**Kick-off: dock-based inspection hexacopter**

A power-grid operator wants an electric hexacopter with a stabilised camera ball, to inspect lines and look at faults from unattended docks. It runs the aircraft itself and pays for every repair. We plan 200 a year.

- **Flight:** 0.9 h on a 44.4 V pack, averaging 800 W. Take-off mass: aim for 8 kg. Full thrust at least twice the weight.
- **Payload:** 2 kg, camera ball included. A technician changes it in five minutes.
- **Camera:** zoom and thermal pictures, turning endlessly, from 20° above level to straight down in hover. The horizon stays level with the aircraft leaning 25°.
- **Dock:** the bay is 1.8 m square and 550 mm high. Four sprung charging pins stand on an 894 x 516 mm rectangle, long side fore and aft, and give 50.4 V at 10 A. The aircraft may land either way round and is full again in two hours.
- **Landing:** 1.5 m/s on rough ground, with a foot catching. Keep 50 mm free under the payload.
- **Weather:** IP54, -10 to +40 °C.
- **Radio:** two 4G/5G antennas, and two satellite antennas at least 380 mm apart for heading.
- **Safety:** a stop button for people on the ground, but no single loose control lead may stop the rotors in flight. The hull must hold the 2 mm cord of an optional parachute, and let it go upward.
- **Service:** the battery comes out without tools. Legs and motors are changed in the field with hand tools.
- **Cost:** 12,000 euros works cost with cameras, and at most 60,000 euros for dedicated tooling.

We build light machinery in small series. We have nobody for composite lay-up.

---

**1. Energy sets the weight**

0.9 h at 800 W is 720 Wh. I take a 12-cell pack of 730 Wh, which weighs 2.88 kg. With it the parts add up to an estimated 9.2 kg, over the 8 kg aim. Hover therefore needs 9.2 x 9.81 / 6 = 15 N from each rotor, and every later choice has to save grams.

**2. The largest rotors that the dock lets in**

Six 21-inch propellers turn 550 mm from the centre. Their tips pass 17 mm apart and span 2 x (550 + 266.5) = 1,633 mm.
- 18-inch propellers would need about 21/18 = 1.17 times the hover power.
- 23-inch ones, with the same tip gap, would span 1,786 mm and leave 7 mm to each wall of the bay.

A propeller takes 0.35 N m in hover, and 1 N m at 5,000 rpm for 42 N. The bought direct-drive motor gives 0.8 N m continuously and 1.3 N m at peak, so full thrust is for gusts only.

**3. Tubes carry the loads, a moulded skin keeps the rain out**

A laid-up carbon shell would be lightest, but we can't make one. A load-bearing polypropylene shell is too soft: even with its 48 mm root section all the way out, an arm would bend 42 x 411³ / (3 x 1,300 x 59,000) = 13 mm at full thrust.

So each arm holds a bought carbon tube, 32 x 30 mm, bonded into a one-piece 7075 hub. The rotor then rises 42 x 496³ / (3 x 70,000 x 11,700) = 2 mm. The hub's sockets grip 38 mm of the legged arms' tubes and 24 mm of the side arms'.

The skin is one rotomoulded PP shell of 1.5 mm. Its arm ends move about 1.5 mm over 30 K, so they slide on O-rings and stop 2.3 mm short of the pods.

**4. Legs that meet the dock's pins**

The pins fix the feet, so four arms carry legs splayed by 15°. I size them for 2 m/s, above the brief. I estimate 490 N up on each foot and take half of that sideways. Across the leg this is 364 N, and 364 x 331 / 435 = 277 MPa at the spigot's tip.

A carbon tube of 25 x 23 mm should stand nearly twice that; its supplier must confirm it. The same tube in 7075 would add 33 g a leg. Brackets and arm sleeves are 7075, because the leg's moment passes through their thin sections.

A gold-plated contact is sunk in each rubber sole, and the charging lead plugs into it. Like poles lie crosswise, so either landing direction works.

**5. A camera ball that stays level**

A two-axis mount would tilt the horizon when the aircraft leans sideways, so there are three axes: endless pan on a slip ring, roll of ±40°, and tilt from 30° up to 90° down. Geared motors would bring backlash into a 30x picture. One direct-drive joint, used three times, avoids that and shares nearly all its parts. I ask for 120°/s within 0.1 s, or 21 rad/s².

| Axis | Needs | Motor gives |
|---|---|---|
| Pan | 0.0045 kg m² x 21 rad/s² = 0.09 N m, plus 0.05 if 1.3 kg hangs 10 mm off axis in a 25° lean | 0.2 N m, 0.55 at peak |
| Roll | under 0.1 N m; steel trim plates balance it | the same |
| Tilt | 0.0015 x 21 = 0.03 N m, plus the harness | the same |

The joint's two 6803 bearings stand 17 mm apart. In roll they carry 0.84 N m / 0.017 m = 49 N each in hover. A 1.5 m/s landing could bring about 800 N, close to what such bearings stand at rest.

Four dampers of 4 N/mm carry about 1.6 kg: √(16,000 / 1.6) / 2π = 16 Hz, against 50 Hz from the rotors in hover. A bayonet with three unevenly spaced pins and one lock screw holds the payload.

**6. A stop button that a loose lead can't press**

Each drive has its own 30 A fuse, so a short in one pod leaves five running. The stop button arms the main switch. In flight the flight controller holds the switch on as well, so a loose button lead stops nothing. Pressing the button shorts both feeds.

That button lies beneath turning propellers, so two more are to come with the aircraft: one for the outside of the dock's wall, and a handset. Neither is in the model yet. They call the flight controller by Wi-Fi. It obeys them only on the ground, and starts the rotors only while one of them answers.

The flight controller draws 5 V from the power board and, should that lead come loose, from the computer through their Ethernet lead.

Power and signal leads run inside the tubes. The belly's wiring meets in one plug on a loop that lets the belly come down 200 mm. The gimbal harness has three plugged lengths.

**7. Rain out, heat out**

Foam seals close lid, belly and pods. A blower draws air through a mesh in the belly, past the computer and out of the lid. Speed controllers lie on finned pod covers, and the ball's back is a finned sink.

**8. Making 200 a year**

- **Skin:** one rotational mould; the ends are bored in a jig. Lid and belly are formed from ASA sheet, with draft. These cheap tools serve the cost aim.
- **Ball shells, fork, brackets for antennas:** PA12 powder printing. Injection moulds for them would eat the tooling money.
- **Hub, pods, sleeves, gimbal joints:** milled or turned aluminium, with corner radii for the cutters.
- **Floor and battery shelves:** 1 mm 5052, laser cut and bent.
- **Lid, belly and pod seals:** laser-cut foam. **Feet:** EPDM from a two-part mould.
- **Bought:** motors, propellers, speed controllers, carbon tubes, battery, electronics, cameras, dampers, bearings, antennas, latches.

**9. Assembly and service**

1. Screw the cord clips to the skin. Bond sleeves, tubes and hub inside it, in a jig that clocks the sleeves.
2. Fit the brackets, satellite antennas, closed pods, legs and cellular antennas.
3. Fit the wired floor while the glue of its four saddles is wet, then the battery shelves.
4. Plug in and close the belly; fit the coupling ring.
5. Build the gimbal from the pan joint down, twist it in and lock it.
6. Strap in the battery, latch the lid, fit the propellers.

A pod comes off by its cover and four neck screws. A leg has four M4 screws, and its charging lead is unplugged at the sole.

**10. Check**

- **0.9 h at 800 W:** missed. The drives take 19 A x 44.4 V = 844 W; 730 / 844 = 0.86 h to an empty pack, before electronics and reserve.
- **8 kg:** missed, at about 9.2 kg. Would the buyer rather have a shorter flight, or a larger pack, with more mass and a longer charge?
- **Thrust:** met; 252 N is about 2.7 times the weight with 2 kg of payload, and twice is asked.
- **2 kg payload, changed in five minutes:** to be tested.
- **Camera range in hover:** the angles are met, 30° up to 90° down against 20° and 90°. A clear view is missed on some headings: legs and antennas cross the picture, and above level so do pods and propellers. The aircraft must turn so that the camera looks between two arms; the buyer has yet to say whether that will do. Even there, propeller tips can reach into the upper corners of thermal and wide pictures taken upward; how much they hide must be checked.
- **Level horizon at 25°:** met for a level view, with 40° of roll and 30° of upward tilt. Straight down isn't always reachable in a lean.
- **Dock bay:** met, 1,633 of 1,800 mm wide and 481 of 550 mm high.
- **Charging:** 16.5 Ah / 10 A = 1.65 h plus the taper; time and pin contact to be tested. The contacts stand on the pins' rectangle, 2 x 516 x cos 30° = 894 by 516 mm. But they are 8 mm wide, so the feet must come down within 4 mm; what guides them there has to be worked out with the dock. Plain diodes in the charging line would leave the pack a few tenths of a volt short of full. The two ideal-diode circuits of 5 mΩ lose only 2 x 0.8 x 0.005 = 0.008 V at the end of the taper, at 0.8 A.
- **Landing:** to be tested. Hub sockets, the sleeves' inner screw holes, the battery shelves and the roll bearings are the places to watch.
- **Ground clearance:** met at rest, 80 mm against 50, but not yet shown in a 1.5 m/s landing. With legs 20 mm shorter, arms and legs would give 14 mm there and the dampers up to 8 mm, and it would lack 50 + 14 + 8 - 60 = 12 mm. The longer legs bend more, so I count 14 x (331 / 311)³ = 17 mm; that leaves 80 - 17 - 8 = 55 mm, without a catching foot or rough ground. A drop test must confirm it; if it doesn't, the legs must grow, for which the bay has 550 - 481 = 69 mm.
- **IP54 and temperature:** to be tested. The 24 V converter has little margin on a hot day; its heating must be worked out, and a larger one fitted if need be. Lithium-ion cells mustn't be charged below 0 °C, so pack or dock needs a heater, which isn't designed yet.
- **Satellite antennas:** met, 430 mm apart against 380. **Two 4G/5G antennas:** met.
- **Stop button:** safe reach stays open until the dock's button and the handset are made, function to be tested. The propellers reach 1,633 / 2 = 817 mm from the middle, and the dock's wall stands at 900 mm with the button outside it. The one under the belly lies beneath turning propellers and can't be reached safely while they turn. Where neither of the others answers, as after a landing away from the dock, the flight controller must stop the rotors by itself; that has to be worked out.
- **Loose lead:** missed. The button's lead stops nothing, and neither does either of the flight controller's two supplies; with a single one, all six drives would depend on it. But a loose signal lead can stop its own rotor, and a loose signal plug at the flight controller the three rotors of one side. Each speed controller needs a second signal lead from the other plug. Its way through hub, arm and neck seal, and its inlet at the speed controller, have to be worked out.
- **Battery without tools:** met, by two hand latches and two straps.
- **Field repair:** to be tested. Motor screws are reached through the open pod. A soldered charging lead would call for an iron at every change of a leg, so it has a plug. With 30 mm of spare lead coiled in the leg, which the model doesn't show yet, the contact is levered out of the sole and unplugged; the plug's 3 mm barrel passes the sole's 3.7 mm hole. A broken arm tube is bonded in and means a new frame; the operator must be asked whether it would pay for that, or wants arms that unscrew.
- **Parachute cord:** holding met, release to be tested. The 2 mm cord snaps into four hooks through mouths of 1.5 mm. Straight slots of 2.6 mm would leave it 0.6 mm of play, and it could slip into a propeller. To come out upward it bends a hook's 1.5 mm lip by 0.5 mm, which takes about 3 x 1,700 x 2.8 x 0.5 / 7.5³ = 17 N.
- **Works cost and tooling:** not costed. Stock tubes, simple moulds, printed shells and the shared joint serve them.

**11. Next**

1. Work out the second signal leads, the two remote stop buttons, the rotors' automatic stop where neither answers, the feet's guides at the dock and the heater; the model that follows doesn't have them.
2. Release it only once the buyer has chosen between flight time and mass and has answered on the camera's view and the bonded arms, the costs are shown to fit, all that point 1 lists is made and tested, and every open test above is passed.

design.py (build123d, millimetres) builds the pieces and their assembly, and ends with product, the parts list, where each made piece names the folder of its shop programs. Its other words: bodies: what moves as one, the first standing still; joins: how the copies of a body hold; joints: a tree, each at 0 in the pose drawn; holds_by: the pair that keeps a setting, or hand, or load; cables: drawn only; order: each copy with the way it comes from, and how far; show: about six seconds of the product at work; carries: the load of its use; yearly: how many are made in a year; spec: the ratings, loads, sizes and flows of such a product; drives: what moves each axis; tools: tool points with their payload; balances: it walks, flies, swims or balances. Part 1 of 5:

FILE: design.py
"""Industrial hexacopter with a three-axis camera ball. The nose points to -X."""

import math
from collections import namedtuple
from functools import cache

from build123d import *


# ---- Rotors
ROTOR_R = 550
ARM_ANGLES = (30, 90, 150, 210, 270, 330)
LEG_ARMS = (30, 150, 210, 330)
SIDE_ARMS = (90, 270)  # right, left
PROP_ANGLES = (120, 6, 58, 124, 1, 60)

SPINE = 68  # the body is an oval; its round ends are centred this far fore and aft
HULL_Z = (320, 393)
HULL_R, HULL_BULGE_Z, SEAM_R = 139, 352, 131
DRIP_R, DRIP_ROUND = 134, 2  # the underside reaches past the belly's flange, as a land for its seal and a drip edge
HULL_WALL = 1.5
CURB, CURB_ROUND = ((126, 0), (125.6, 4)), 2.5  # rain curb under the lid, radius and height; the lid's seal is stretched round it
HATCH_R, FLOOR_HATCH_R = 119, 104
ARM_Z, ARM_D, ARM_END = 362, 36, 446
ARM_ROOT, ARM_ROOT_D, ARM_TAPER_END = 110, 48, 380  # the arm's top line is level
ROOT_BLEND = 14
# 35 K move the skin's ends 1.7 mm against the frame. So they are trimmed short of the pods and slide on the sleeves, and a notch clears each bracket
SKIN_END, SKIN_SPARE, SKIN_PLAY = 444, 6, 2.5
CUFF_D, CUFF_FLARE, CUFF_BORE = 37, (388, 396), 35  # the skin's end is wider inside than the O-ring, which passes it freely
ARM_BORE, ARM_BORE_LEN = 34, 24  # behind the cuff
ARM_RING, ARM_RING_R, ARM_RING_GROOVE = (30, 2), 388, (30.9, 2.65)  # the O-ring that shuts each arm is squeezed by 22 %, and by 15 with all play on one side
SLEEVE_D, SLEEVE_WALL, SLEEVE_FROM, SLEEVE_END = 33.7, 0.8, 385, 480  # from its shoulder to its end in the pod
SLEEVE_SPIGOT = (29.7, 25)  # bonded into the spar
SLEEVE_TAPER = (2, 10)  # behind the shoulder the bore widens on a cone, which leads the leg's moment from wall to spigot
SLEEVE_TUBE, SLEEVE_BORE, SLEEVE_BORE_UP, SLEEVE_LAND = 26, 29, 1.4, 5  # rings inside, bored off centre, take the screws' threads
BRACKET_R, BRACKET_LEN, BRACKET_PITCH = 422, 44, 30
SADDLE_R, SADDLE_EDGE = 19.4, -9  # brackets under the arm: back and upper edge
SCREW_LEAN = 45  # screws under the arm stand this far from plumb
NECK_SCREWS_R = (461, 477)
COAX_HOLE, COAX_SEAL_D, COAX_SEAL_H = 8, 8.8, 3.5

# A rotor rises about 2 mm at full thrust, and the first free mode lies above 30 Hz.
# A touchdown at 2 m/s puts 175 N m on each leg's socket: 257 MPa in the hub, 474 in its sharpest corner, and under 6.2 in the bond.
SPAR_D, SPAR_BORE, SPAR_FROM, SPAR_SEAT = 32, 30, 30, 32.5
HUB_D, HUB_H, HUB_WAY, HUB_SOCKET_D, HUB_BLEND = 44, 38, 30, 34.6, 3.2
HUB_LEG_SOCKET, HUB_SIDE_SOCKET = (68, 30), (54, 26)  # reach, and the way behind the spar's end
HUB_POST_R, HUB_POST, HUB_BOSS_D = 41, 15, 7  # floor and payload hang from four posts under the legs' sockets
HUB_GUARD = (0.8, 7)  # wall and height
SPAR_SADDLE_R, SPAR_SADDLE_W, SPAR_SADDLE_LUG, SPAR_SADDLE_SEAT = 134, 14, 22, 32.4  # saddles on the front and rear spars: battery above, floor below
SADDLE_PILOT, SADDLE_PILOT_HOLE, SADDLE_FOOT_D, SHELF_HOLE = (6.5, 0.9), 6.7, 10, 4  # the floor sets each saddle by its pilot; the shelves' holes are wide

# ---- Lid, belly and floor
SKIN, SKIN_SHEET = 1, 1.2  # as formed and as bought
SEAL, SEAL_FREE, SEAL_W = 1.8, 2.5, 5.4  # foam seals as squeezed and as cut
WASHER_SEAL, WASHER_SEAL_FREE = 0.8, 1  # rubber washers under the latches
FITTING_SEAL, FITTING_SEAL_FREE = 1.35, 2  # sponge washers under the belly's fittings, where the drawn sheet is thinnest
LID_R, LID_TOP, LID_FLAT_R, LID_SHOULDER = 130, 424.5, 94, (115.5, 412)
LID_LUG_ANGLE, LID_LUG_W, LID_PLAY = 53, 10, 0.4  # four lugs centre the lid in the hatch
LATCH_X, DISH, DISH_DEPTH, DISH_DRAFT = 136, (32, 52), 8, 25
LATCH_D, LATCH_FLATS, LATCH_LEN = 14, 12.5, 10
SPINDLE_D, SPINDLE_FLATS, SPINDLE_END, CAM_NUT = 6, 4.8, 25, 3  # two nuts set the cam 3 mm up or down on it
CAM_REACH, CAM_W, CAM_T, CAM_DROP = 17.5, 14, 2, 17.5
VENT_ANGLE, VENT_SWEEP, VENT_LEVELS, VENT_W = 36, 6, (399, 402, 405, 408, 411), 1.2
VENT_SAW, VENT_DEPTH = 25, 5
FLOOR_T, FLOOR_R, FLOOR_SCREW_R, CLINCH_HOLE = 1, 118, 110, 4.2
FLOOR_SCREW_X, FLOOR_SCREW_ANGLE, FLOOR_SCREW_HOLE = 29, 64, 5.5  # the wide holes let the skin grow and shrink
TAB_W, TAB_LEN, BEND_R = 12, 10, 1.2
POST_LEN, POST_STUD, POST_THREAD = 30, 6, 10  # standoffs from the floor down to the payload ring
BELLY_LEAN, BELLY_ROUND = 14, 28
BELLY_FLANGE = 5  # the flank steps in under a flange that carries the seal
NOSE_BOX_X, NOSE_BOX_W, NOSE_BOX_Z = (-187, -140), 84, 283
NOSE_CAMERA_X, NOSE_CAMERA_D, NOSE_BOX_WALL = -166, 20, 1.5
RANGER_XY, RANGER_H, STUB_XY, STUB_H = (108, -70), 13, (155, 0), 19  # range sensor and stub antenna under the belly
FITTING_D, FITTING_THREAD, FITTING_STUD = (34, 31), 16, 10
STOP_XY, BUTTON_DEPTH = (-85, 68), 19  # the stop button, under the belly
BLOWER_XY, BLOWER_D, BLOWER_H, BLOWER_EAR, BLOWER_EYE = (85, 72), 50, 15, 20.5, 35
BREATHER_X, BREATHER_LEAN, BREATHER_D = -63, 52, 3  # one low in each flank, so far from plumb
INTAKE_D, INTAKE_R = 9, 11  # seven holes under the blower
# All that the belly carries is wired to one socket. Its plug hangs on a loom with a loop, and is reached with the belly 200 mm down.
BELLY_SOCKET_XY, BELLY_SOCKET, BELLY_PLUG_NOSE, BELLY_PLUG_H = (0, -85), (36, 9, 7), (31, 6, 4), 8
LOOM_D, LOOM_CLIP_XY, LOOM_CLIP_W, LOOM_CLIP_EAR, LOOM_CLIP_T = 7.2, (-32, -49), 9, 9, 1
CLIP_X, CLIP_Z, CLIP_SIZE, CLIP_SCREW_Z = 58, 362, (10, 15), -4.7
FLOOR_Z = HULL_Z[0] - FLOOR_T
BELLY_Z = FLOOR_Z - POST_LEN - SKIN
LID_Z, BELLY_RIM = HULL_Z[1] + SEAL, HULL_Z[0] - SEAL
DISH_Z = LID_TOP - DISH_DEPTH

# ---- Battery bay and boards
BATTERY, BATTERY_CORNER, PAD, PAD_X = (228, 180, 37), 12, (32, 164, 3), 94
BULKHEAD_Z, BULKHEAD_X, BULKHEAD_W, BULKHEAD_FOOT = 380, 115, 80, 38
FENCE_X, FENCE_W, FENCE_H = 105, 12, 8  # tabs at the battery's sides
LIP_W, LIP_LEN = 30, 10
STRAP_X, STRAP_W, STRAP_T = 87, 16, 1.2
BATTERY_SOCKET, BATTERY_SOCKET_SIZE = (31, 23), (12, 26, 11)  # on its rear end: across and up
BATTERY_Z = BULKHEAD_Z + FLOOR_T + PAD[2]
POWER_X, POWER_SIZE, POWER_CORNER, POWER_LIFT, PCB_T = 108, (104, 92), 4, 8, 1.6
POWER_SCREWS = [(x, y) for x in (-47, 46) for y in (-41, 41)]
INLET, INLET_PITCH, PACK_BUS = (42, 22), 14, (47, -22)  # the battery's two leads, and its management bus
OUTLET_X, OUTLET_YS, OUTLET_PITCH = 11, (5, 15, 25), 7.2  # XT60, on each side for the front, side and rear arm
RAIL_YS, STOP_Y, RAIL_DROP_X = {24: 30, 12: 0, 5: -28}, 17, 46  # JST sockets in the front edge, by their volts, and the stop button's
DOCK_INLET, DOCK_INLET_PITCH = (28, -38), 3.96  # JST VH, one way for each foot
UNIT_FEET = 3
SOCKET, SOCKET_Z, JACK_D = (7, 4.5, 4), 8, 4.5  # keyed sockets in the units' sides, their height, and the round MMCX jacks for coax
# A cased board: its size, the pitch of its screws, its places on the floor, and its sockets and jacks by side and offset
Unit = namedtuple("Unit", "size screws at sockets jacks")
COMPUTER = Unit((84, 90, 24), (50, 76), [(104, 0)], [(180, 0), (180, 12), (270, 30), (90, -30), (90, 30), (90, 18), (90, 6), (90, -6)], [(90, -18)])
AUTOPILOT = Unit((50, 84, 22), (32, 70), [(-72, 0)], [(0, 31), (0, -31), (180, 0), (0, -4.5), (0, 4.5)], [])
MODEM = Unit((62, 38, 12), (36, 0), [(0, 80), (0, -80)], [(0, 0)], [(90, 0), (270, 0)])
RECEIVER = Unit((38, 70, 13), (0, 56), [(-140, 0)], [(90, -7)], [(0, 8), (0, -8)])
FLOOR_WINDOWS = [(104, 0, 84, 60), (159, 0, 16, 60), (-72, 0, 56, 54), (-140, 0, 60, 42), (-29, 0, 18, 24),
                 *[(x, side * y, long, wide) for side in (-1, 1) for x, y, long, wide in ((0, 44, 48, 58), (0, 94, 44, 16), (67, 78, 70, 52), (-67, 75, 70, 58))]]
FLOOR_CORNERS = [(125, 48), (125, -48), (-125, -35)]  # windows that reach from here to the rim
# Grommets in the floor, by hole, bore, flange and its thickness: under the hub for signals and coax; for the three rails and the receiver's lead. Their plugs pass them.
LARGE_GROMMET, LARGE_GROMMETS = (20, 15, 25, 2), [(0, 0)]
SMALL_GROMMET, SMALL_GROMMETS = (14, 10, 18, 2), [*[(RAIL_DROP_X, y) for y in RAIL_YS.values()], (-133, 52)]

# ---- Motor pod; its origin is on the motor's axis at the arm's height
POD_D, POD_WALL, POD_TOP_D = 78, 1.2, 66
POD_BOTTOM, POD_SHOULDER, POD_TOP = -14, 3, 11
POD_ROOF = 2
POD_STEPS = ((74, 3.6), (72, 5), (70, 6.3), (68, 7.6), (66, POD_TOP - POD_ROOF))  # diameter and height inside the cone
NECK_END = ARM_END + 0.3 - ROTOR_R
NECK_BLEND, NECK_RAMP_TOP, NECK_RAMP_BOTTOM = 3.5, (-55, -31), (-55, -41)
NECK_SEAL, NECK_SEAL_FREE, NECK_SEAL_D, NECK_SEAL_SLIT = 4, 6, 34.6, 0.3  # foam plug as squeezed and as cut; the neck presses its slits shut
NECK_BORE, NECK_FLOOR, NECK_SCREW_HOLE = SLEEVE_D + 0.1, SLEEVE_END + NECK_SEAL - ROTOR_R, 3.1  # close holes clock the pod
POWER_LEAD, SIGNAL_LEAD, PAIR_PITCH = (3.2, -10), (1.8, -6), 5  # diameter, and height in the neck
NECK_WAYS = ((32, 0, -53), (30.5, 0, -50.5), (29, 0, -47.5), (27.5, 0, -45), (26, 0, -42.5), (24.5, -0.5, -38.5), (22, -1.5, -28))  # diameter, height and end of the stepped way to the room
COVER_SCREW_R, COVER_BOSS_D = 34.5, 6.4
BOOT_Y, BOOT = -33.5, (14, 6)
GASKET_T, GASKET_FREE, GASKET_STOP_D = 1, 1.5, 4.2  # the cover is drawn down on four stops
SCREW_RING, SCREW_RING_SEAT = (3, 1), (5.5, 0.75)  # O-rings round the motor's screws
COVER_T, FIN_H, FIN_W, FIN_PITCH = 1, 3.5, 1.5, 7
FIN_X, FIN_LEN, FIN_COUNT = -6, 40, 5
ESC_X, ESC_SIZE, ESC_CORNER, ESC_SCREW_Y = -4, (36, 56), 12, 24.5
LAMP_X, LAMP_THREAD = 25, 8
COVER_Z = POD_BOTTOM - GASKET_T

# ---- Motor and propeller; heights from the pod's top
MOTOR_D, MOTOR_PCD = 66, 32
MOTOR_RINGS, MOTOR_SLOTS = ((2.5, 10.6), (25.5, 33)), ((12, 10.5), (6, 25))  # the two slotted rings; their slots' number and length
STATOR_D, STATOR_Z, STATOR_TEETH, MAGNETS = 60, (14, 22), 24, 28
MOTOR_SHAFT, MOTOR_HUB, MOTOR_BEARING, MOTOR_BEARING_Z = 6, 20, (15, 5), (3, 21)
PROP_Z, PROP_HUB_D, PROP_HUB_H, PROP_PILOT, PROP_PCD = 36, 25, 5.5, 4, 15
PLATE_D, PLATE_T = 23, 2.5
# Blade sections: radius, leading edge (y, z), trailing edge (y, z), thickness
BLADE = [(9, 8, 0.2, -8, -0.2, 4.6), (20, 10, 1, -10, -0.4, 4.6), (33, 11.5, 2.4, -12, -1.6, 4.4), (50, 16, 4, -22, -8, 4),
         (75, 19, 5, -29, -12, 3.6), (110, 20, 5, -28, -10, 3.2), (150, 18, 5.4, -23, -6, 2.7), (190, 15, 5.8, -18, -3, 2.2),
         (225, 12, 6.3, -13, 0, 1.8), (248, 9, 6.8, -9, 2.8, 1.4), (260, 6, 6.8, -7, 4.2, 1.1), (266.5, 1, 6, -5, 5, 0.7)]

# ---- Legs of carbon tube; lengths run down the leg from the arm's axis
LEG_D, LEG_WALL, LEG_SPLAY, FOOT_R = 25, 1, 15, 513
GROUND_Z = -20  # the soles' height as the parts are drawn, which leaves 80 mm under the payload; the whole aircraft is then lifted until they stand at 0
LEG_TOP, LEG_LEN, LEG_SCREWS, LEG_HOLE = 31, 347, (41, 57.5), 4.2
LEG_BORE = LEG_D - 2 * LEG_WALL
SPIGOT_PLAY, SPIGOT_END, SPIGOT_SLOT = 0.2, 64, (20.4, 14.8)  # the slot leaves 4 mm of thread on each side
SPIGOT_D = LEG_BORE - SPIGOT_PLAY  # anodised, which insulates it from the carbon
COLLAR_BLEND = 3.2
FOOT_D, FOOT_PLUG, FOOT_CORE = 26, 12, 19
# A contact is sunk in each sole, where a sprung pin of the dock meets it. Like poles lie crosswise, so that the aircraft may land either way round
DOCK_HEAD, DOCK_NECK, DOCK_BARB, DOCK_CUP, DOCK_BORE = (8, 1.5), (4, 3), (5.2, 1.5), (3.6, 3), (2, 6.5)  # diameters and lengths
DOCK_PIN, DOCK_BARREL = (2, 6), (3, 4)  # the charging lead's plug; its barrel passes the hole in the sole
DOCK_SUNK, DOCK_GRIP, DOCK_PLAY, DOCK_LEAD = 1.5, 0.3, 0.2, 1.8
LEG_R = FOOT_R - (ARM_Z - GROUND_Z - FOOT_D / 2) * math.tan(math.radians(LEG_SPLAY))
FOOT_NECK = (ARM_Z - GROUND_Z - FOOT_D / 2) / math.cos(math.radians(LEG_SPLAY)) - LEG_TOP - LEG_LEN

# ---- Antennas
GNSS_R, GNSS_Z, GNSS_D, GNSS_H = 215, 388, (37.5, 31.5), 73
SMA_D, SMA_PITCH, SMA_FLATS, SMA_SEAT, SMA_TOP = 6.35, 0.706, 8, -2, 7.5  # SMA jack, 1/4-36
GNSS_RING, GNSS_GROOVE = (30, 1.5), 1.15
GNSS_SADDLE, GNSS_SKIRT = 46, 14
GNSS_FOOT, GNSS_PLAY, GNSS_GAP = (28, 13), 2, 0.6  # the foot reaches through a wider slot in the skin to the spar; the skirt stands off the skin
GNSS_SEAL, GNSS_SEAL_W, GNSS_SEAL_T, GNSS_SEAL_FREE = (42, 27), 4, 2, 3  # foam on which the skin slides
GNSS_WAY = 7  # through foot and spar; it passes the pigtail's MMCX plug
JACK_FLANGE, JACK_PITCH, JACK_SEAT, JACK_TAIL = (16, 5.7, 1.65), 12.2, -3.6, -8.5  # two-hole flange of an SMA jack
STEM_D, STEM_LEN, STEM_SOCKET, WHIP_COLLAR = (23.5, 20), 45, 10, 4  # the socket steadies the blade on its SMA jack
WHIP_D, WHIP_LEN, PADDLE_W, PADDLE_T, PADDLE_LEN = 15.5, 42, 25, (12, 6), 151

# ---- Payload coupling and pan housing
RING_D, RING_BORE, RING_Z, RING_FLANGE, RING_HOLE, RING_RELIEF = 96, 91, 266, 1.5, 74, (93.6, 277)
RING_SEAL, RING_SEAL_FREE = 0.7, 1  # foam on the cap's shoulder
# Bayonet: three unevenly spaced pins take the payload one way only, and one screw locks it.
BAYONET_Z, BAYONET_ANGLES, BAYONET_TURN, BAYONET_PIN, LOCK_ANGLE = 271, (20, 130, 250), 20, (3, 4), 85
BAYONET_FLOOR, BAYONET_SLOT, BAYONET_SAW, BAYONET_ENTRY, BAYONET_LEAD = 43.6, 3.2, 20, 8, 1.5
CAP_Z, CAP_FLANGE_D, CAP_FLANGE_H, CAP_SPIGOT, CAP_WEB, CAP_WALL, CAP_THIN_WALL = 256, 104, 4.5, 10, 1.2, 3.1, 1.8
DAMPER_R, DAMPER_POST_D = 57, 8
# Four hollow dampers of 4 N/mm push and pull. They sag 1 mm under the gimbal: 16 Hz against the rotors' 50. A lean of 30 degrees takes 1.6 mm of the 3 mm of room.
# Each stands on a plate twice as wide as its hole, which catches the stage if the rubber tears.
DAMPER_D, DAMPER_SEAT, DAMPER_LIP, DAMPER_BALL, DAMPER_WALL = 10, 2.5, (14.4, 1.5), (20, 11), 1.3
DAMPER_PLATE_T, DAMPER_SPACER, DAMPER_WAY = 1, (3.2, 6, 15), 8.4
STAGE, STAGE_CORNER, STAGE_Z, STAGE_WALL = 110, 16, (240, 253), 1.6
PAN_D, PAN_Z, PAN_COLLAR = 83, 222, 6.6
STAGE_SEAL, STAGE_SEAL_FREE = (74, 89), 6  # very soft foam between collar and cap
DRIVER_SIZE, DRIVER_SCREW_X, DRIVER_Z, CONTACT_D, CONTACT_Z = (64, 48), 27, 272, 28, 278
SLIP_RING, SLIP_RING_Z, SLIP_SHAFT, SLIP_BRIDGE_Z, SLIP_SCREW_X = (12.4, 14), 252, 5.4, 254.5, 35.5

# ---- The joint that pan, roll and tilt share; heights run inward from the output face
JOINT_D, JOINT_NOSE_D, JOINT_NOSE, JOINT_FLOOR, JOINT_LEN, JOINT_SCREW_R = 60, 30, 3, 5, 21, 27.5
JOINT_BEARING, JOINT_LIP_D, JOINT_BEARING_Z, SEAT_PRESS = (17, 26, 5), 24, (1.2, 18.2), 0.01  # inner rings sit on m5 seats
WAVE_T, WAVE_FREE, WAVE_SHEET = 0.5, 1, 0.3  # pressed flat, the washer is the shaft's inward stop, and keeps the magnet off the encoder's chip
TORQUE_D, TORQUE_GAP_D, TORQUE_BORE, TORQUE_STACK, TORQUE_Z, TORQUE_SLOTS, TORQUE_POLES = 50, 35, 26, 6, 9.6, 18, 20
SHAFT_OUT, SHAFT_END, SHAFT_BORE, SHAFT_SCREW_R, SHAFT_SHOULDER = 2, 26, 6.5, 6, 19.5
CAP_T, CAP_BOSS_D, ENCODER_Z, ENCODER_SCREW_R, ENCODER_T = 2, 36, 27, 15, 1.2
REGISTER_LEN, REGISTER_WALL, WINDING_ROOM = 3.5, 1, (29, 20.2)  # the cap's ring spigot bears over 2.8 mm; bore and floor of the groove for the end windings
MAGNET_RING, MAGNET_Z = (12, 18, 2), 23.7
CAP_SCREW_ANGLES, MOUNT_ANGLES, SHAFT_SCREW_ANGLES = (30, 150, 270), (90, 210, 330), (0, 120, 240)
JOINT_WALL, JOINT_FLANGE = 1.2, 1.2  # the housings that lie inside are milled down to this between their screws

# ---- Gimbal; from the ball's centre, X along the line of sight
PAN_ANGLE, TILT_ANGLE = -72, 8
BALL_R, BALL_WALL, BALL_Z, BALL_AHEAD = 75.5, 1.5, 136, 24
BAND_Y, CHEEK_Y = 55.5, 56.3
BAND_SCREW_R, BAND_SCREW_ANGLES, BAND_SCREW_SEAT = 67, (-68, 110), 5
BEZEL_W, BEZEL_Z = 78, (-20, 24)
BEZEL_FLANGE, BEZEL_FLANGE_T = 2.5, 1.3  # behind the band
ZOOM_Z, ZOOM_WINDOW = -20, ((30.5, 54), (24, 50))  # radius and depth at the mouth and at the glass
THERMAL_Z, THERMAL_WINDOW = 32, ((25.5, 46), (15, 40))
GLASS_T, BRIDGE_Z = 2, 8.5
ZOOM_BLOCK, ZOOM_BACK, ZOOM_SCREWS = (72, 44, 50), -38, [(28, -36), (-28, -36), (30, -20)]
THERMAL_CORE, THERMAL_BACK, THERMAL_SCREWS = 28, -14, [(-8, 8), (8, -8)]
CRADLE_T, VIDEO_SIZE, VIDEO_Z, VIDEO_SCREW_Y, VIDEO_CHIP = 2.8, (44, 40), 14, 15, (18, 18, 3)
# The ball's back, behind the roll joint, is a finned sink. The encoder lies on it, and a bridge brings it the zoom camera's heat.
SINK_X, SINK_D, SINK_BASE, SINK_FIN, SINK_PITCH, SINK_FINS = -64, 76, 1.2, 1, 5, 11
SINK_WAY, SINK_LEDGE, SINK_BOSS, SINK_SCREW_R, SINK_SCREW_ANGLES = 60, 1.5, (6, 7), 33.5, (30, 150, 210, 330)
HEAT_BRIDGE, HEAT_BRIDGE_WALL, HEAT_BRIDGE_Z, GAP_PAD, GAP_PAD_FREE = (25, 15, 36), 1.5, -14.5, 1, 1.5
IDLER_BEARING, IDLER_Y, IDLER_SEAT_D = (12, 21, 5), 48, 24
CORD_D, CORD_R, CORD_GROOVE, CORD_ANGLES = 2.5, 72.8, (3, 1.5), (65, 149, 211, 301)  # sponge cord in the ball's seam, above and below the sink
ROLL_RANGE, TILT_RANGE = (-40, 40), (-90, 30)  # from level; pan is endless, on a slip ring
# A pin in an arc groove stops roll and tilt just past their ranges, so that no hand winds up the harness.
STOP_PIN, STOP_OUT, STOP_GROOVE, ROLL_STOP_R, ROLL_STOP_ANGLE, TILT_STOP_R, TILT_STOP_ANGLE = (3, 5), 2.4, (3.8, 1.7), 26.5, 270, 19.5, 150
# Plates under the right cheek balance the tilt motor about the roll axis
TRIM_D, TRIM_T, TRIM_COUNT, TRIM_SCREW = 65, 1.2, 4, (-9, 9.5)
HARNESS_D, HARNESS_HOLE = 2.8, 6  # the hole passes its plugs, 5 x 3 and one behind the other
PAN_ARM_W, PAN_ARM_WALL, PAN_ARM_TOP, PAN_ARM_T = 24, 2, PAN_Z - 1 - BALL_Z, 8
PAN_ARM_FOOT, PAN_ARM_BACK, PAN_ARM_FRONT = 30.5, ((-117, 34), (-62, PAN_ARM_TOP)), ((-77.5, 45), (-41, PAN_ARM_TOP - PAN_ARM_T))
LUG_X, LUG_TOP, LUG_SCREWS_X, LUG_SCREW_Z = (-103.5, -78), 41, (-98.5, -85), 35.5
ROLL_X, CARRIER_FRONT, CARRIER_WAY_X = -113, -77.5, -82.5
FORK_BACK, FORK_CORNER, FORK_KNEE, FORK_TIP, FORK_H = -122, 33, -63, -54, (20, 26)
FORK_SCREW_X, FORK_SCREW_Z, DUCT_W = -58, 9, 3.4
DUCT_MOUTH = 5  # on the roll axis; it leaves 1 mm of wall to the hub screws' counterbores
FORK_HUB_D, FORK_HUB_FLAT, FORK_HUB_FLANGE_D, FORK_HUB_GAP, FORK_HUB_CLEAR = 26, 11.5, 30, 0.2, 1  # metal hub, its glue gap, and its room to the housing's nose
TILT_PLATE_Y, TILT_PLATE_T, CHEEK_SCREW = 56.5, 4, (-18, 21)
GROOVE, GROOVE_END, LOOP_END = (3.4, 3), -32, -13  # the harness runs under the tilt plate, then over it

# ---- ISO metric coarse threads
PITCH = {2: 0.4, 2.5: 0.45, 3: 0.5, 4: 0.7, 8: 1.25}
WASHER_T = 0.8
UP, DOWN = (Align.CENTER, Align.CENTER, Align.MIN), (Align.CENTER, Align.CENTER, Align.MAX)
FLIP = Rot(180, 0, 0)

# A hole: +Z of its place points out of its mouth. tap is the thread's length, flat a counterbore, sink a countersink's diameter.
Bore = namedtuple("Bore", "place d depth tap flat sink reamed", defaults=(0, False, 0, False))


def facing(at, way, x=None):
    return Location(Plane(at, x_dir=x, z_dir=way))


def around(r, angles, z=0):
    return [Rot(0, 0, a) * Pos(r, 0, z) for a in angles]


def on_oval(r, z=0):
    """Eight places round the body, X pointing outward."""
    return [Pos(x, 0, z) * Rot(0, 0, a) * Pos(r, 0, 0)
            for x, a in ((SPINE, -45), (SPINE, 0), (SPINE, 45), (0, 90), (-SPINE, 135), (-SPINE, 180), (-SPINE, 225), (0, 270))]


def under_arm(xs, r):
    """Screw places on both sides under an arm that runs along X."""
    return [Pos(x, 0, 0) * Rot(180 + lean, 0, 0) * Pos(0, 0, r) for x in xs for lean in (-SCREW_LEAN, SCREW_LEAN)]


def unit_screws(unit):
    return sorted({(sx * unit.screws[0] / 2, sy * unit.screws[1] / 2) for sx in (-1, 1) for sy in (-1, 1)})


def bore(holes):
    for hole in holes:
        with Locations(hole.place):
            Cylinder(hole.d / 2, hole.tap or hole.depth, align=DOWN, mode=Mode.SUBTRACT)
            if 0 < hole.tap < hole.depth:
                Cylinder((hole.d - PITCH[hole.d]) / 2, hole.depth, align=DOWN, mode=Mode.SUBTRACT)
            if hole.sink:
                with Locations((0, 0, 1)):
                    Cone(0, hole.sink / 2 + 1, hole.sink / 2 + 1, align=DOWN, mode=Mode.SUBTRACT)


def disc(d, z0, z1, mode=Mode.ADD):
    with Locations((0, 0, z0)):
        Cylinder(d / 2, z1 - z0, align=UP, mode=mode)


def outline(points, plane=Plane.XZ):
    with BuildSketch(plane) as sketch:
        with BuildLine():
            Polyline(*points, close=True)
        make_face()
    return sketch.sketch


def oval(section):
    """A half section on Plane.XZ, swept round the body's oval."""
    with BuildPart() as half:
        revolve(section.moved(Pos(SPINE, 0, 0) * Rot(0, 0, -90)), Axis((SPINE, 0, 0), (0, 0, 1)), 180)
        extrude(section.moved(Pos(-SPINE, 0, 0) * Rot(0, 0, 90)), 2 * SPINE, dir=(1, 0, 0))
        add(half.part.rotate(Axis.Z, 180))
    return half.part


def oval_sketch(r, z=0):
    with BuildSketch(Plane.XY.offset(z)) as sketch:
        SlotCenterToCenter(2 * SPINE, 2 * r)
    return sketch.sketch


# ======== Airframe

DIAGONALS = (45, 135, 225, 315)
BRACKET_XS = (BRACKET_R - BRACKET_PITCH / 2, BRACKET_R + BRACKET_PITCH / 2)
BAND = Edge.make_three_point_arc((DRIP_R, HULL_Z[0]), (HULL_R, HULL_BULGE_Z), (SEAM_R, HULL_Z[1]))
BAND_MID, BAND_ARC = BAND.arc_center.Y, BAND.radius
ARMS = [Rot(0, 0, a) * Pos(0, 0, ARM_Z) for a in ARM_ANGLES]
LEGGED, SIDES = ([ARMS[ARM_ANGLES.index(a)] for a in angles] for angles in (LEG_ARMS, SIDE_ARMS))


def band_radius(z, inset=0):
    return BAND.arc_center.X + math.sqrt((BAND_ARC - inset) ** 2 - (z - BAND_MID) ** 2)


def arm_taper(inset=0):
    """An arm's tapered length, from the body's middle at the arm's height."""
    with BuildPart() as arm:
        for x, d in ((ARM_ROOT, ARM_ROOT_D), (ARM_TAPER_END, ARM_D)):
            with BuildSketch(Plane.YZ.offset(x)):
                with Locations((0, (ARM_D - d) / 2)):
                    Circle(d / 2 - inset)
        loft()
    return arm.part


@cache
def airframe_body(inset=0):
    """The closed shell's outside as it is moulded, or the room that lies inset within it."""
    low, high = HULL_Z[0] - 12, HULL_Z[1] + 12
    with BuildSketch(Plane.XZ) as band:
        with BuildLine():
            ThreePointArc(*[(band_radius(z, inset), z) for z in (low, BAND_MID, high)])
            Polyline((band_radius(high, inset), high), (0, high), (0, low), (band_radius(low, inset), low))
        make_face()
    with BuildPart() as arm:
        add(arm_taper(inset))
        tip, r, cuff = SKIN_END + SKIN_SPARE - inset, ARM_D / 2 - inset, CUFF_D / 2 - inset
        revolve(outline([(ARM_TAPER_END, 0), (tip, 0), (tip, cuff), (CUFF_FLARE[1], cuff), (CUFF_FLARE[0], r), (ARM_TAPER_END, r)], Plane.XY), Axis.X)
    (curb_foot, _), (curb_top, curb_h) = CURB
    top = HULL_Z[1] - inset
    with BuildSketch(Plane.XZ) as curb:
        Polygon((0, top), (curb_foot - inset, top), (curb_top - inset, top + curb_h), (0, top + curb_h), align=None)
        fillet(curb.vertices().group_by(Axis.Y)[-1].sort_by(Axis.X)[-1], CURB_ROUND - inset)
        if inset:
            Polygon((curb_foot - 2 * inset, top), (curb_foot - inset / 2, top), (curb_foot - 2 * inset, top + 1.5 * inset), align=None)  # the wall is even round the curb's foot
    with BuildPart() as body:
        add(oval(band.sketch))
        with Locations(*ARMS):
            add(arm.part)
        roots = [e for e in body.edges().filter_by(GeomType.BSPLINE) if math.hypot(*tuple(e @ 0.5)[:2]) < SPINE + HULL_R]
        fillet(roots, ROOT_BLEND + inset)
        split(bisect_by=Plane.XY.offset(HULL_Z[0] + inset))
        fillet(body.edges().group_by(Axis.Z)[0], DRIP_ROUND - inset)
        split(bisect_by=Plane.XY.offset(top), keep=Keep.BOTTOM)
        add(oval(curb.sketch))
    return body.part


FLOOR_SCREWS = [*[tuple((Pos(end * SPINE, 0) * p).position)[:2] for end, ahead in ((1, 0), (-1, 180))
                  for p in around(FLOOR_SCREW_R, (ahead - FLOOR_SCREW_ANGLE, ahead, ahead + FLOOR_SCREW_ANGLE))],
                *[(sx * FLOOR_SCREW_X, sy * FLOOR_SCREW_R) for sx in (-1, 1) for sy in (-1, 1)]]
GNSS_ARM_D = ARM_ROOT_D - (ARM_ROOT_D - ARM_D) * (GNSS_R - ARM_ROOT) / (ARM_TAPER_END - ARM_ROOT)
CLIPS = [Pos(x, 0, CLIP_Z) * Rot(0, 0, a) * Pos(HULL_R, 0, 0) for x in (-CLIP_X, CLIP_X) for a in (90, 270)]
CLIP_LEAN = math.degrees(math.asin((CLIP_Z + CLIP_SCREW_Z - BAND_MID) / BAND_ARC))
CLIP_SCREW = Pos(-BAND_ARC, 0, BAND_MID - CLIP_Z) * Rot(0, -CLIP_LEAN, 0) * facing((BAND_ARC - HULL_WALL - 0.04, 0, 0), (-1, 0, 0))  # from inside
SKIN_ENDS = [arm * facing((SKIN_END, 0, 0), (1, 0, 0), (0, 1, 0)) for arm in ARMS]
CUFF_LEN = SKIN_END - CUFF_FLARE[1]
NOTCH_R, NOTCH_Z = BRACKET_R - BRACKET_LEN / 2 - SKIN_PLAY, SADDLE_EDGE + 0.5
GNSS_SLOT = [size + 2 * GNSS_PLAY for size in GNSS_FOOT]
GNSS_SLOT_Z = ARM_Z + ARM_D / 2 - 5
AIRFRAME_HOLES = [
    *[Bore(clip * CLIP_SCREW * Pos(0, 0, -HULL_WALL - 0.1) * FLIP, 2.4, 3) for clip in CLIPS],
    *[Bore(end, ARM_BORE, CUFF_LEN + ARM_BORE_LEN) for end in SKIN_ENDS],  # the O-ring's seat
    *[Bore(end, CUFF_BORE, CUFF_LEN) for end in SKIN_ENDS],
    *[Bore(Pos(x, y, HULL_Z[0]) * FLIP, FLOOR_SCREW_HOLE, 3) for x, y in FLOOR_SCREWS]]


@cache
def make_airframe():
    with BuildPart() as airframe:
        add(airframe_body())
        add(airframe_body(HULL_WALL), mode=Mode.SUBTRACT)
        extrude(oval_sketch(HATCH_R, HULL_Z[1] - 4), 12, mode=Mode.SUBTRACT)
        extrude(oval_sketch(FLOOR_HATCH_R, HULL_Z[0] - 4), 12, mode=Mode.SUBTRACT)
        with BuildSketch(Plane.XY.offset(GNSS_SLOT_Z)):
            with Locations(*around(GNSS_R, SIDE_ARMS)):
                SlotOverall(*GNSS_SLOT)
        extrude(amount=10, mode=Mode.SUBTRACT)
        with Locations(*SKIN_ENDS):
            disc(CUFF_D + 4, 0, SKIN_SPARE + 1, Mode.SUBTRACT)
        bore(AIRFRAME_HOLES)
        for d, deep in ((CUFF_BORE, CUFF_LEN), (ARM_BORE, CUFF_LEN + ARM_BORE_LEN)):  # the drills' points; the first leads the O-ring in
            with Locations(*[end * Pos(0, 0, -deep) for end in SKIN_ENDS]):
                Cone(d / 2 - 1, d / 2, 0.6, align=DOWN, mode=Mode.SUBTRACT)
        with Locations(*[arm * Pos(NOTCH_R, 0, NOTCH_Z) for arm in ARMS]):
            Box(CUFF_LEN, 2 * CUFF_D, CUFF_D, align=(Align.MIN, Align.CENTER, Align.MAX), mode=Mode.SUBTRACT)
    return airframe.part


SLEEVE = facing((SLEEVE_FROM, 0, 0), (1, 0, 0), (0, 1, 0))  # on its arm; its Y is up
SLEEVE_LEN, ARM_RING_Z = SLEEVE_END - SLEEVE_FROM, ARM_RING_R - SLEEVE_FROM
LANDS = [r - SLEEVE_FROM + edge * SLEEVE_LAND / 2 for r in BRACKET_XS + NECK_SCREWS_R for edge in (-1, 1)]
SLEEVE_GROOVE = (ARM_RING_GROOVE[0], ARM_RING_Z - ARM_RING_GROOVE[1] / 2, ARM_RING_Z + ARM_RING_GROOVE[1] / 2)  # diameter, from, to
SLEEVE_RECESSES = [(d - 2 * SLEEVE_WALL, start, end) for d, start, end in (
    (SLEEVE_SPIGOT[0], -SLEEVE_SPIGOT[1], SLEEVE_TAPER[1]), (SLEEVE_D, SLEEVE_TAPER[1], LANDS[0]), *[(SLEEVE_D, *LANDS[k:k + 2]) for k in (1, 3, 5)])]
SLEEVE_CONE = [(d, z) for (d, *_), z in zip(SLEEVE_RECESSES, SLEEVE_TAPER)]  # diameter and height at each end
SLEEVE_SECTION = [(SLEEVE_SPIGOT[0] / 2 - 0.3, -SLEEVE_SPIGOT[1]), (SLEEVE_SPIGOT[0] / 2, 0.3 - SLEEVE_SPIGOT[1]), (SLEEVE_SPIGOT[0] / 2, 0),
                  (SLEEVE_D / 2 - 0.6, 0), (SLEEVE_D / 2, 0.6), (SLEEVE_D / 2, SLEEVE_LEN - 0.3), (SLEEVE_D / 2 - 0.3, SLEEVE_LEN),
                  (SLEEVE_TUBE / 2, SLEEVE_LEN), (SLEEVE_TUBE / 2, -SLEEVE_SPIGOT[1])]
SLEEVE_HOLES = [Bore(Pos(0, SLEEVE_BORE_UP, SLEEVE_LEN), SLEEVE_BORE, SLEEVE_LEN - LANDS[0], flat=True),
                *[Bore(SLEEVE.inverse() * p, 3, 4, 4) for p in under_arm(BRACKET_XS + NECK_SCREWS_R, SLEEVE_D / 2)],
                Bore(SLEEVE.inverse() * Pos(BRACKET_R, 0, -SLEEVE_D / 2) * FLIP, COAX_HOLE, 3)]


def make_arm_sleeve():
    """Bonded into the spar's end up to its shoulder. The skin slides on its O-ring; bracket and pod are screwed straight to it."""
    groove, start, end = SLEEVE_GROOVE
    (narrow, low), (wide, high) = SLEEVE_CONE
    with BuildPart() as sleeve:
        revolve(outline(SLEEVE_SECTION), Axis.Z)
        with Locations((0, 0, start)):
            add(washer(groove, ARM_D, end - start), mode=Mode.SUBTRACT)
        for recess in SLEEVE_RECESSES:
            disc(*recess, Mode.SUBTRACT)
        with Locations((0, 0, low)):
            Cone(narrow / 2, wide / 2, high - low, align=UP, mode=Mode.SUBTRACT)
        bore(SLEEVE_HOLES)
    return sleeve.part

SPAR_LEN = SLEEVE_FROM - SPAR_FROM
POSTS = [tuple(p.position)[:2] for p in around(HUB_POST_R, LEG_ARMS)]


def make_side_spar():
    with BuildPart() as spar:
        add(washer(SPAR_BORE, SPAR_D, SPAR_LEN))
        bore([Bore(facing((0, SPAR_D / 2, GNSS_R - SPAR_FROM), (0, 1, 0)), GNSS_WAY, 3)])
    return spar.part


HUB_SOCKETS = [(Rot(0, 0, a) * facing((0, 0, 0), (1, 0, 0), (0, 1, 0)), *(HUB_LEG_SOCKET if a in LEG_ARMS else HUB_SIDE_SOCKET)) for a in ARM_ANGLES]
HUB_BOSS_Z = HULL_Z[0] + HUB_POST - ARM_Z
HUB_HOLES = [Bore(Pos(0, 0, -HUB_H / 2) * FLIP, HUB_WAY, HUB_H, flat=True), *[Bore(Pos(x, y, HUB_BOSS_Z) * FLIP, 3, 8.5, 7) for x, y in POSTS]]


def socket_holes(socket, reach, way):
    """The way for the leads, and the spar's seat."""
    return [Bore(socket * Pos(0, 0, reach), d, deep, flat=True) for d, deep in ((way, reach), (SPAR_SEAT, reach - SPAR_FROM))]


def plain_hub_core():
    with BuildPart() as core:
        for socket, reach, _ in HUB_SOCKETS:
            with Locations(socket):
                disc(HUB_SOCKET_D, 0, reach)
        Cylinder(HUB_D / 2, HUB_H, rotation=(0, 0, ARM_ANGLES[0]))
        fillet(core.edges().filter_by(GeomType.ELLIPSE), HUB_BLEND)
        fillet([e for e in core.edges() if abs(math.hypot(*tuple(e @ 0.5)[:2]) - HUB_D / 2) < 0.01 and 10 < abs((e @ 0.5).Z) < HUB_H / 2 - 1], HUB_BLEND - 0.1)
        with Locations(*POSTS):
            disc(HUB_BOSS_D, HUB_BOSS_Z, 0)
        fillet(core.edges(Select.LAST).filter_by(GeomType.BSPLINE), HUB_BLEND - 0.1)
    return core.part


@cache
def make_hub_core():
    """Six sockets that close all round the spars, in one piece with the drum that takes their moments across. The leads come up through its middle."""
    with BuildPart() as core:
        add(plain_hub_core())
        bore([*HUB_HOLES, *[hole for socket in HUB_SOCKETS for hole in socket_holes(*socket)]])
        with Locations(*[socket * Pos(0, 0, reach) for socket, reach, _ in HUB_SOCKETS]):
            Cone(SPAR_SEAT / 2, SPAR_SEAT / 2 + 0.3, 0.3, align=DOWN, mode=Mode.SUBTRACT)
    return core.part


def make_hub_guard():
    """Lines the hub's lower hole, so that the leads don't chafe. The origin is in the hub's underside."""
    wall, high = HUB_GUARD
    with BuildPart() as guard:
        disc(HUB_WAY + 4, -wall, 0)
        disc(HUB_WAY - 0.3, 0, high)
        disc(HUB_WAY - 0.3 - 2 * wall, -wall, high, Mode.SUBTRACT)
        fillet(guard.edges().group_by(Axis.Z)[0].sort_by(SortBy.RADIUS)[0], wall)
    return guard.part


SADDLES = [Rot(0, 0, a) * Pos(SPAR_SADDLE_R, 0, ARM_Z) * Rot(0, 0, 180 * (a % 180 < 90)) for a in LEG_ARMS]  # Y points to the body's middle plane
SADDLE_INSERTS = [Pos(0, SPAR_SADDLE_LUG, BULKHEAD_Z - ARM_Z), Pos(0, 0, HULL_Z[0] - SADDLE_PILOT[1] - ARM_Z) * FLIP]


def make_spar_saddle():
    """Bonded to the spar from one side. The origin is on the spar's axis, which is X."""
    top, foot, r = BULKHEAD_Z - ARM_Z, HULL_Z[0] - ARM_Z, SPAR_SADDLE_SEAT / 2
    with BuildPart() as saddle:
        Cylinder(r + 1.6, SPAR_SADDLE_W, rotation=(0, 90, 0))
        with Locations((0, -5, top)):
            Box(SPAR_SADDLE_W, SPAR_SADDLE_LUG + 5, 3, align=(Align.CENTER, Align.MIN, Align.MAX))
        Box(2, SPAR_SADDLE_LUG, top, align=(Align.CENTER, Align.MIN, Align.MIN))
        with Locations((0, SPAR_SADDLE_LUG)):
            disc(8.5, top - 8, top)
        disc(8.5, foot, 0)
        disc(SADDLE_FOOT_D, foot, foot + 1.5)
        disc(SADDLE_PILOT[0], foot - SADDLE_PILOT[1], foot)
        chamfer(saddle.edges().sort_by(Axis.Z)[0], 0.3)
        Cylinder(r, 2 * SPAR_SADDLE_W, rotation=(0, 90, 0), mode=Mode.SUBTRACT)
        Box(2 * SPAR_SADDLE_W, 40, SPAR_SADDLE_SEAT, align=(Align.CENTER, Align.MAX, Align.CENTER), mode=Mode.SUBTRACT)
        with Locations((0, -5)):
            Box(2 * SPAR_SADDLE_W, 40, 80, align=(Align.CENTER, Align.MAX, Align.CENTER), mode=Mode.SUBTRACT)
        bore([Bore(p, 4, 6.5) for p in SADDLE_INSERTS])
    return saddle.part


def make_cord_clip():
    """Hook for the parachute's bridle, which snaps in past the lip; its back fits the band."""
    wide, high = CLIP_SIZE
    hook = [(-3, -high / 2), (7, -high / 2), (7, 5 - high / 2), (6.3, 6.5 - high / 2), (6.3, high / 2), (4.6, high / 2), (3.7, high / 2 - 1.5), (4.8, high / 2 - 2.6),
            (4.8, 5.6 - high / 2), (2.2, 5.6 - high / 2), (2.2, high / 2), (-3, high / 2)]
    with BuildPart() as clip:
        extrude(outline(hook), wide / 2, both=True)
        with Locations(Pos(-BAND_ARC, 0, BAND_MID - CLIP_Z) * Rot(90, 0, 0)):
            Cylinder(BAND_ARC + 0.02, 2 * wide, mode=Mode.SUBTRACT)
        bore([Bore(CLIP_SCREW, 1.8, 7.4)])
    return clip.part


# ======== Lid, belly and floor

LID_ARC = Edge.make_three_point_arc((LID_R, LID_Z), LID_SHOULDER, (LID_FLAT_R, LID_TOP))


def lid_radius(z, inset=0):
    return LID_ARC.arc_center.X + math.sqrt((LID_ARC.radius - inset) ** 2 - (z - LID_ARC.arc_center.Y) ** 2)


def lid_body(inset=0, below=0):
    """The lid as a solid; inset by the skin it is the forming tool. The origin is under the body's middle."""
    low, top = LID_Z - below, LID_TOP - inset
    with BuildSketch(Plane.XZ) as section:
        with BuildLine():
            ThreePointArc(*[(lid_radius(z, inset), z) for z in (low, LID_SHOULDER[1], top)])
            Polyline((lid_radius(top, inset), top), (0, top), (0, low), (lid_radius(low, inset), low))
        make_face()
        fillet(section.vertices().group_by(Axis.Y)[-1].sort_by(Axis.X)[-1], 6 - inset)
    lean = math.radians(DISH_DRAFT)
    with BuildPart() as dish:
        for z in (DISH_Z - inset, LID_TOP + 2):
            grow = inset / math.cos(lean) + (z - LID_TOP) * math.tan(lean)
            with BuildSketch(Plane.XY.offset(z)):
                SlotCenterToCenter(DISH[1] - DISH[0], DISH[0] + 2 * grow, rotation=90)
        loft()
    with BuildPart() as body:
        add(oval(section.sketch))
        with Locations((LATCH_X, 0), (-LATCH_X, 0)):
            add(dish.part, mode=Mode.SUBTRACT)
    return body.part


VENTS = [(x, a) for x, angles in ((SPINE, (VENT_ANGLE, -VENT_ANGLE)), (-SPINE, (180 - VENT_ANGLE, 180 + VENT_ANGLE))) for a in angles]
STATUS_HOLES = [Bore(Pos(-SPINE - lid_radius(z), 0, z) * Rot(0, -50, 0) * Pos(0, 0, 0.5), 2, 4) for z in (406, 409, 412)]


def vent_path_r(z):
    return lid_radius(z) + VENT_SAW / 2 - VENT_DEPTH


def make_lid():
    with BuildPart() as lid:
        add(lid_body())
        add(lid_body(SKIN, 2), mode=Mode.SUBTRACT)
        with BuildSketch(Plane.XY.offset(DISH_Z + 1)):
            with Locations((LATCH_X, 0), (-LATCH_X, 0)):
                Circle(LATCH_D / 2 + 0.2)
            Rectangle(4 * LATCH_X, LATCH_FLATS + 0.4, mode=Mode.INTERSECT)
        extrude(amount=-5, mode=Mode.SUBTRACT)
        for z in VENT_LEVELS:
            with BuildSketch(Plane.XY.offset(z)):
                for x, a in VENTS:
                    SlotArc(Edge.make_circle(vent_path_r(z), Plane((x, 0, 0)), a - VENT_SWEEP / 2, a + VENT_SWEEP / 2), VENT_SAW)
            extrude(amount=VENT_W / 2, both=True, mode=Mode.SUBTRACT)
        bore(STATUS_HOLES)
    return lid.part


def make_vent_membrane():
    """Stuck behind one group of vents or holes, about the centre of the lid's round end."""
    low, high = VENT_LEVELS[0] - 2.5, VENT_LEVELS[-1] + 3
    with BuildPart() as membrane:
        with BuildSketch(Plane.XZ.rotated((0, 0, -VENT_SWEEP - 3))):
            with BuildLine():
                outer, inner = (ThreePointArc(*[(lid_radius(z, SKIN + gap), z) for z in (low, (low + high) / 2, high)]) for gap in (0.05, 0.35))
                Line(outer @ 0, inner @ 0)
                Line(outer @ 1, inner @ 1)
            make_face()
        revolve(axis=Axis.Z, revolution_arc=2 * VENT_SWEEP + 6)
    return membrane.part


LID_LUGS = [Pos(end * SPINE, 0) * Rot(0, 0, ahead + side * LID_LUG_ANGLE) for end, ahead in ((1, 0), (-1, 180)) for side in (-1, 1)]


def make_lid_lug():
    """Bonded under the lid in a jig; its tapered tip finds the hatch's routed edge. The origin is the centre of the lid's round end."""
    face, tip, edge = HATCH_R - LID_PLAY, HULL_Z[1] - 2, HULL_Z[1] + CURB[1][1]
    low, high = edge + 5, edge + 19
    with BuildPart() as lug:
        with BuildSketch(Plane.XZ.rotated((0, 0, -math.degrees(LID_LUG_W / 2 / face)))):
            with BuildLine():
                ThreePointArc(*[(lid_radius(z, SKIN + 0.15), z) for z in (low, (low + high) / 2, high)])
                Polyline((lid_radius(high, SKIN + 0.15), high), (face - 4, tip), (face - 2.5, tip), (face, edge - 2), (face, low), (lid_radius(low, SKIN + 0.15), low))
            make_face()
        revolve(axis=Axis.Z, revolution_arc=math.degrees(LID_LUG_W / face))
    return lug.part


def belly_radius(z, inset=0):
    """On the straight flank below the flange."""
    lean = math.radians(BELLY_LEAN)
    return SEAM_R - BELLY_FLANGE - (BELLY_RIM - SKIN - z) * math.tan(lean) - inset / math.cos(lean)


def belly_body(inset=0, above=0):
    """The belly as a solid; inset by the skin it is the forming tool."""
    low, neck, top = BELLY_Z + inset, BELLY_RIM - SKIN + inset, BELLY_RIM + above
    with BuildSketch(Plane.XZ) as section:
        Polygon((0, low), (belly_radius(low, inset), low), (belly_radius(neck, inset), neck), (SEAM_R - inset, neck), (SEAM_R - inset, top), (0, top), align=None)
        fillet(section.vertices().group_by(Axis.Y)[0].sort_by(Axis.X)[-1], BELLY_ROUND - inset)
        if inset > 0:
            fillet(section.vertices().sort_by_distance((belly_radius(neck, inset), neck))[0], inset)
    return oval(section.sketch)


# The floor's tabs lie against the belly's flank, and the rim screws go into them.
TAB_CENTRE_Z = FLOOR_Z - BEND_R
TAB_ROOT_R = belly_radius(TAB_CENTRE_Z, SKIN + 0.15 + FLOOR_T + BEND_R)
TAB_FACES = [p * Rot(0, 90 + BELLY_LEAN, 0) * Pos(TAB_LEN / 2, 0, BEND_R + FLOOR_T) for p in on_oval(TAB_ROOT_R, TAB_CENTRE_Z)]
RIM_SCREWS = [p * Pos(0, 0, SKIN + 0.25) for p in TAB_FACES]
FITTING_XYS = [RANGER_XY, STUB_XY, (0, 0), STOP_XY]  # the third is the payload's socket
BLOWER_SCREWS = [(side * BLOWER_EAR, -side * BLOWER_EAR) for side in (-1, 1)]
INTAKES = [(0, 0), *[tuple(p.position)[:2] for p in around(INTAKE_R, range(0, 360, 60))]]
BREATHERS = [Pos(BREATHER_X, 0) * Rot(0, 0, a) * Pos(belly_radius(BELLY_Z + BELLY_ROUND, BELLY_ROUND), 0, BELLY_Z + BELLY_ROUND) * Rot(0, 180 - BREATHER_LEAN, 0)
             for a in (90, 270)]  # from the centre of the belly's rounding
BELLY_HOLES = [*[Bore(p, 3.4, 3) for p in RIM_SCREWS], *[Bore(p * Pos(0, 0, BELLY_ROUND), BREATHER_D, 3) for p in BREATHERS],
               *[Bore(Pos(x, y, BELLY_Z) * FLIP, d, 3) for d, places in ((3.4, POSTS), (FITTING_THREAD + 0.5, FITTING_XYS)) for x, y in places],
               *[Bore(Pos(*BLOWER_XY) * Pos(x, y, BELLY_Z) * FLIP, d, 3) for d, places in ((2.5, BLOWER_SCREWS), (INTAKE_D, INTAKES)) for x, y in places],
               Bore(Pos(NOSE_CAMERA_X, 0, BELLY_Z) * FLIP, NOSE_CAMERA_D + 2, 8)]


def make_belly():
    with BuildPart() as belly:
        add(belly_body())
        add(belly_body(SKIN, 2), mode=Mode.SUBTRACT)
        bore(BELLY_HOLES)
    return belly.part


def make_breather_mesh():
    """Stuck behind a breather."""
    r = BELLY_ROUND - SKIN - 0.05
    with BuildPart() as mesh:
        Cylinder(r, 10, rotation=(90, 0, 0))
        Cylinder(r - 0.3, 10, rotation=(90, 0, 0), mode=Mode.SUBTRACT)
        Box(10, 12, BELLY_ROUND, align=UP, mode=Mode.INTERSECT)
    return mesh.part


def make_nose_box():
    """Bonded under the belly's nose; holds the landing camera."""
    with BuildPart() as box:
        with Locations((sum(NOSE_BOX_X) / 2, 0, NOSE_BOX_Z)):
            Box(NOSE_BOX_X[1] - NOSE_BOX_X[0], NOSE_BOX_W, BELLY_RIM - 8 - NOSE_BOX_Z, align=UP)
        fillet(box.edges().filter_by(Axis.Z), 2)
        with Locations((sum(NOSE_BOX_X) / 2, 0, NOSE_BOX_Z + NOSE_BOX_WALL)):
            Box(NOSE_BOX_X[1] - NOSE_BOX_X[0] - 2 * NOSE_BOX_WALL, NOSE_BOX_W - 2 * NOSE_BOX_WALL, 40, align=UP, mode=Mode.SUBTRACT)
        with Locations((NOSE_CAMERA_X, 0, 0)):
            disc(NOSE_CAMERA_D + 7, NOSE_BOX_Z, BELLY_RIM)  # bonded all round the belly's hole
        add(belly_body(-0.15), mode=Mode.SUBTRACT)
        with Locations((NOSE_CAMERA_X, 0, 0)):
            disc(NOSE_CAMERA_D + 0.3, NOSE_BOX_Z + 1.2, BELLY_RIM, Mode.SUBTRACT)
            disc(NOSE_CAMERA_D - 4, NOSE_BOX_Z, BELLY_RIM, Mode.SUBTRACT)
    return box.part


def make_blower():
    """Draws air through the belly and blows it along the computer's fins, toward -Y. The origin is on the belly's inside."""
    r = BLOWER_D / 2
    with BuildPart() as blower:
        disc(BLOWER_D, 0.5, BLOWER_H)
        with Locations((0, 0, 0.5)):
            Box(r, r, BLOWER_H - 0.5, align=(Align.MAX, Align.MAX, Align.MIN))
        disc(BLOWER_EYE + 4, 0, 0.5)
        with Locations(*BLOWER_SCREWS):
            Cylinder(4.5, 8, align=UP)
        disc(BLOWER_EYE, 0, 2, Mode.SUBTRACT)
        disc(BLOWER_D - 3, 2, BLOWER_H - 1.2, Mode.SUBTRACT)
        with Locations((-1.2, 0, 2)):
            Box(r - 2.4, r, BLOWER_H - 3.2, align=(Align.MAX, Align.MAX, Align.MIN), mode=Mode.SUBTRACT)
        disc(20, 4, BLOWER_H)
        with PolarLocations(15, 12):
            with Locations((0, 0, 4)):
                Box(12, 0.8, BLOWER_H - 6, align=UP)
        bore([Bore(Pos(x, y) * FLIP, 1.8, 8) for x, y in BLOWER_SCREWS])
    return blower.part


def make_lid_seal():
    with BuildPart() as seal:
        extrude(oval_sketch(SEAM_R), SEAL_FREE)
        extrude(oval_sketch(SEAM_R - SEAL_W), SEAL_FREE, mode=Mode.SUBTRACT)
    return seal.part


def make_rim_seal():
    """Bonded on the belly's flange."""
    return make_lid_seal()


def make_belly_socket():
    with BuildPart() as socket:
        Box(*BELLY_SOCKET, align=UP)
        with Locations((0, 0, BELLY_SOCKET[2])):
            Box(*BELLY_PLUG_NOSE, align=DOWN, mode=Mode.SUBTRACT)
    return socket.part


def make_belly_plug():
    """Keyed, with a latch on each side; the loom leaves its hood toward the nose. The origin is in the socket's top."""
    long, wide, _ = BELLY_SOCKET
    with BuildPart() as hood:
        Box(long, wide, BELLY_PLUG_H, align=UP)
        Box(*BELLY_PLUG_NOSE, align=DOWN)
        with GridLocations(0, wide + 1, 1, 2):
            with Locations((0, 0, 2)):
                Box(6, 1, 6)
    return hood.part


LOOM_Z = FLOOR_Z - LOOM_CLIP_T - LOOM_D / 2
LOOM_SCREW = Pos(*LOOM_CLIP_XY, FLOOR_Z) * Pos(0, LOOM_CLIP_EAR) * FLIP


def make_loom_clip():
    """The origin is on the loom's axis, which is X."""
    r = LOOM_D / 2 + LOOM_CLIP_T
    with BuildPart() as clip:
        with BuildSketch(Plane.YZ):
            Circle(r)
            with Locations((0, r)):
                Rectangle(LOOM_CLIP_EAR + LOOM_CLIP_W / 2, 2 * LOOM_CLIP_T, align=(Align.MIN, Align.MAX))
            Circle(LOOM_D / 2, mode=Mode.SUBTRACT)
        extrude(amount=LOOM_CLIP_W / 2, both=True)
        bore([Bore(Pos(0, LOOM_CLIP_EAR, r), 3.4, 2 * LOOM_CLIP_T)])
    return clip.part


UNDER_FLOOR = [(x + u, y + v) for unit in (COMPUTER, AUTOPILOT, MODEM) for x, y in unit.at for u, v in unit_screws(unit)]
OVER_FLOOR = [*[(x + u, y + v) for x, y in RECEIVER.at for u, v in unit_screws(RECEIVER)], *[(POWER_X + u, v) for u, v in POWER_SCREWS]]
SADDLE_FEET = [tuple(saddle.position)[:2] for saddle in SADDLES]
FLOOR_HOLES = [Bore(p, CLINCH_HOLE, 2) for p in [*[Pos(x, y, HULL_Z[0]) for x, y in FLOOR_SCREWS], *TAB_FACES, LOOM_SCREW]]
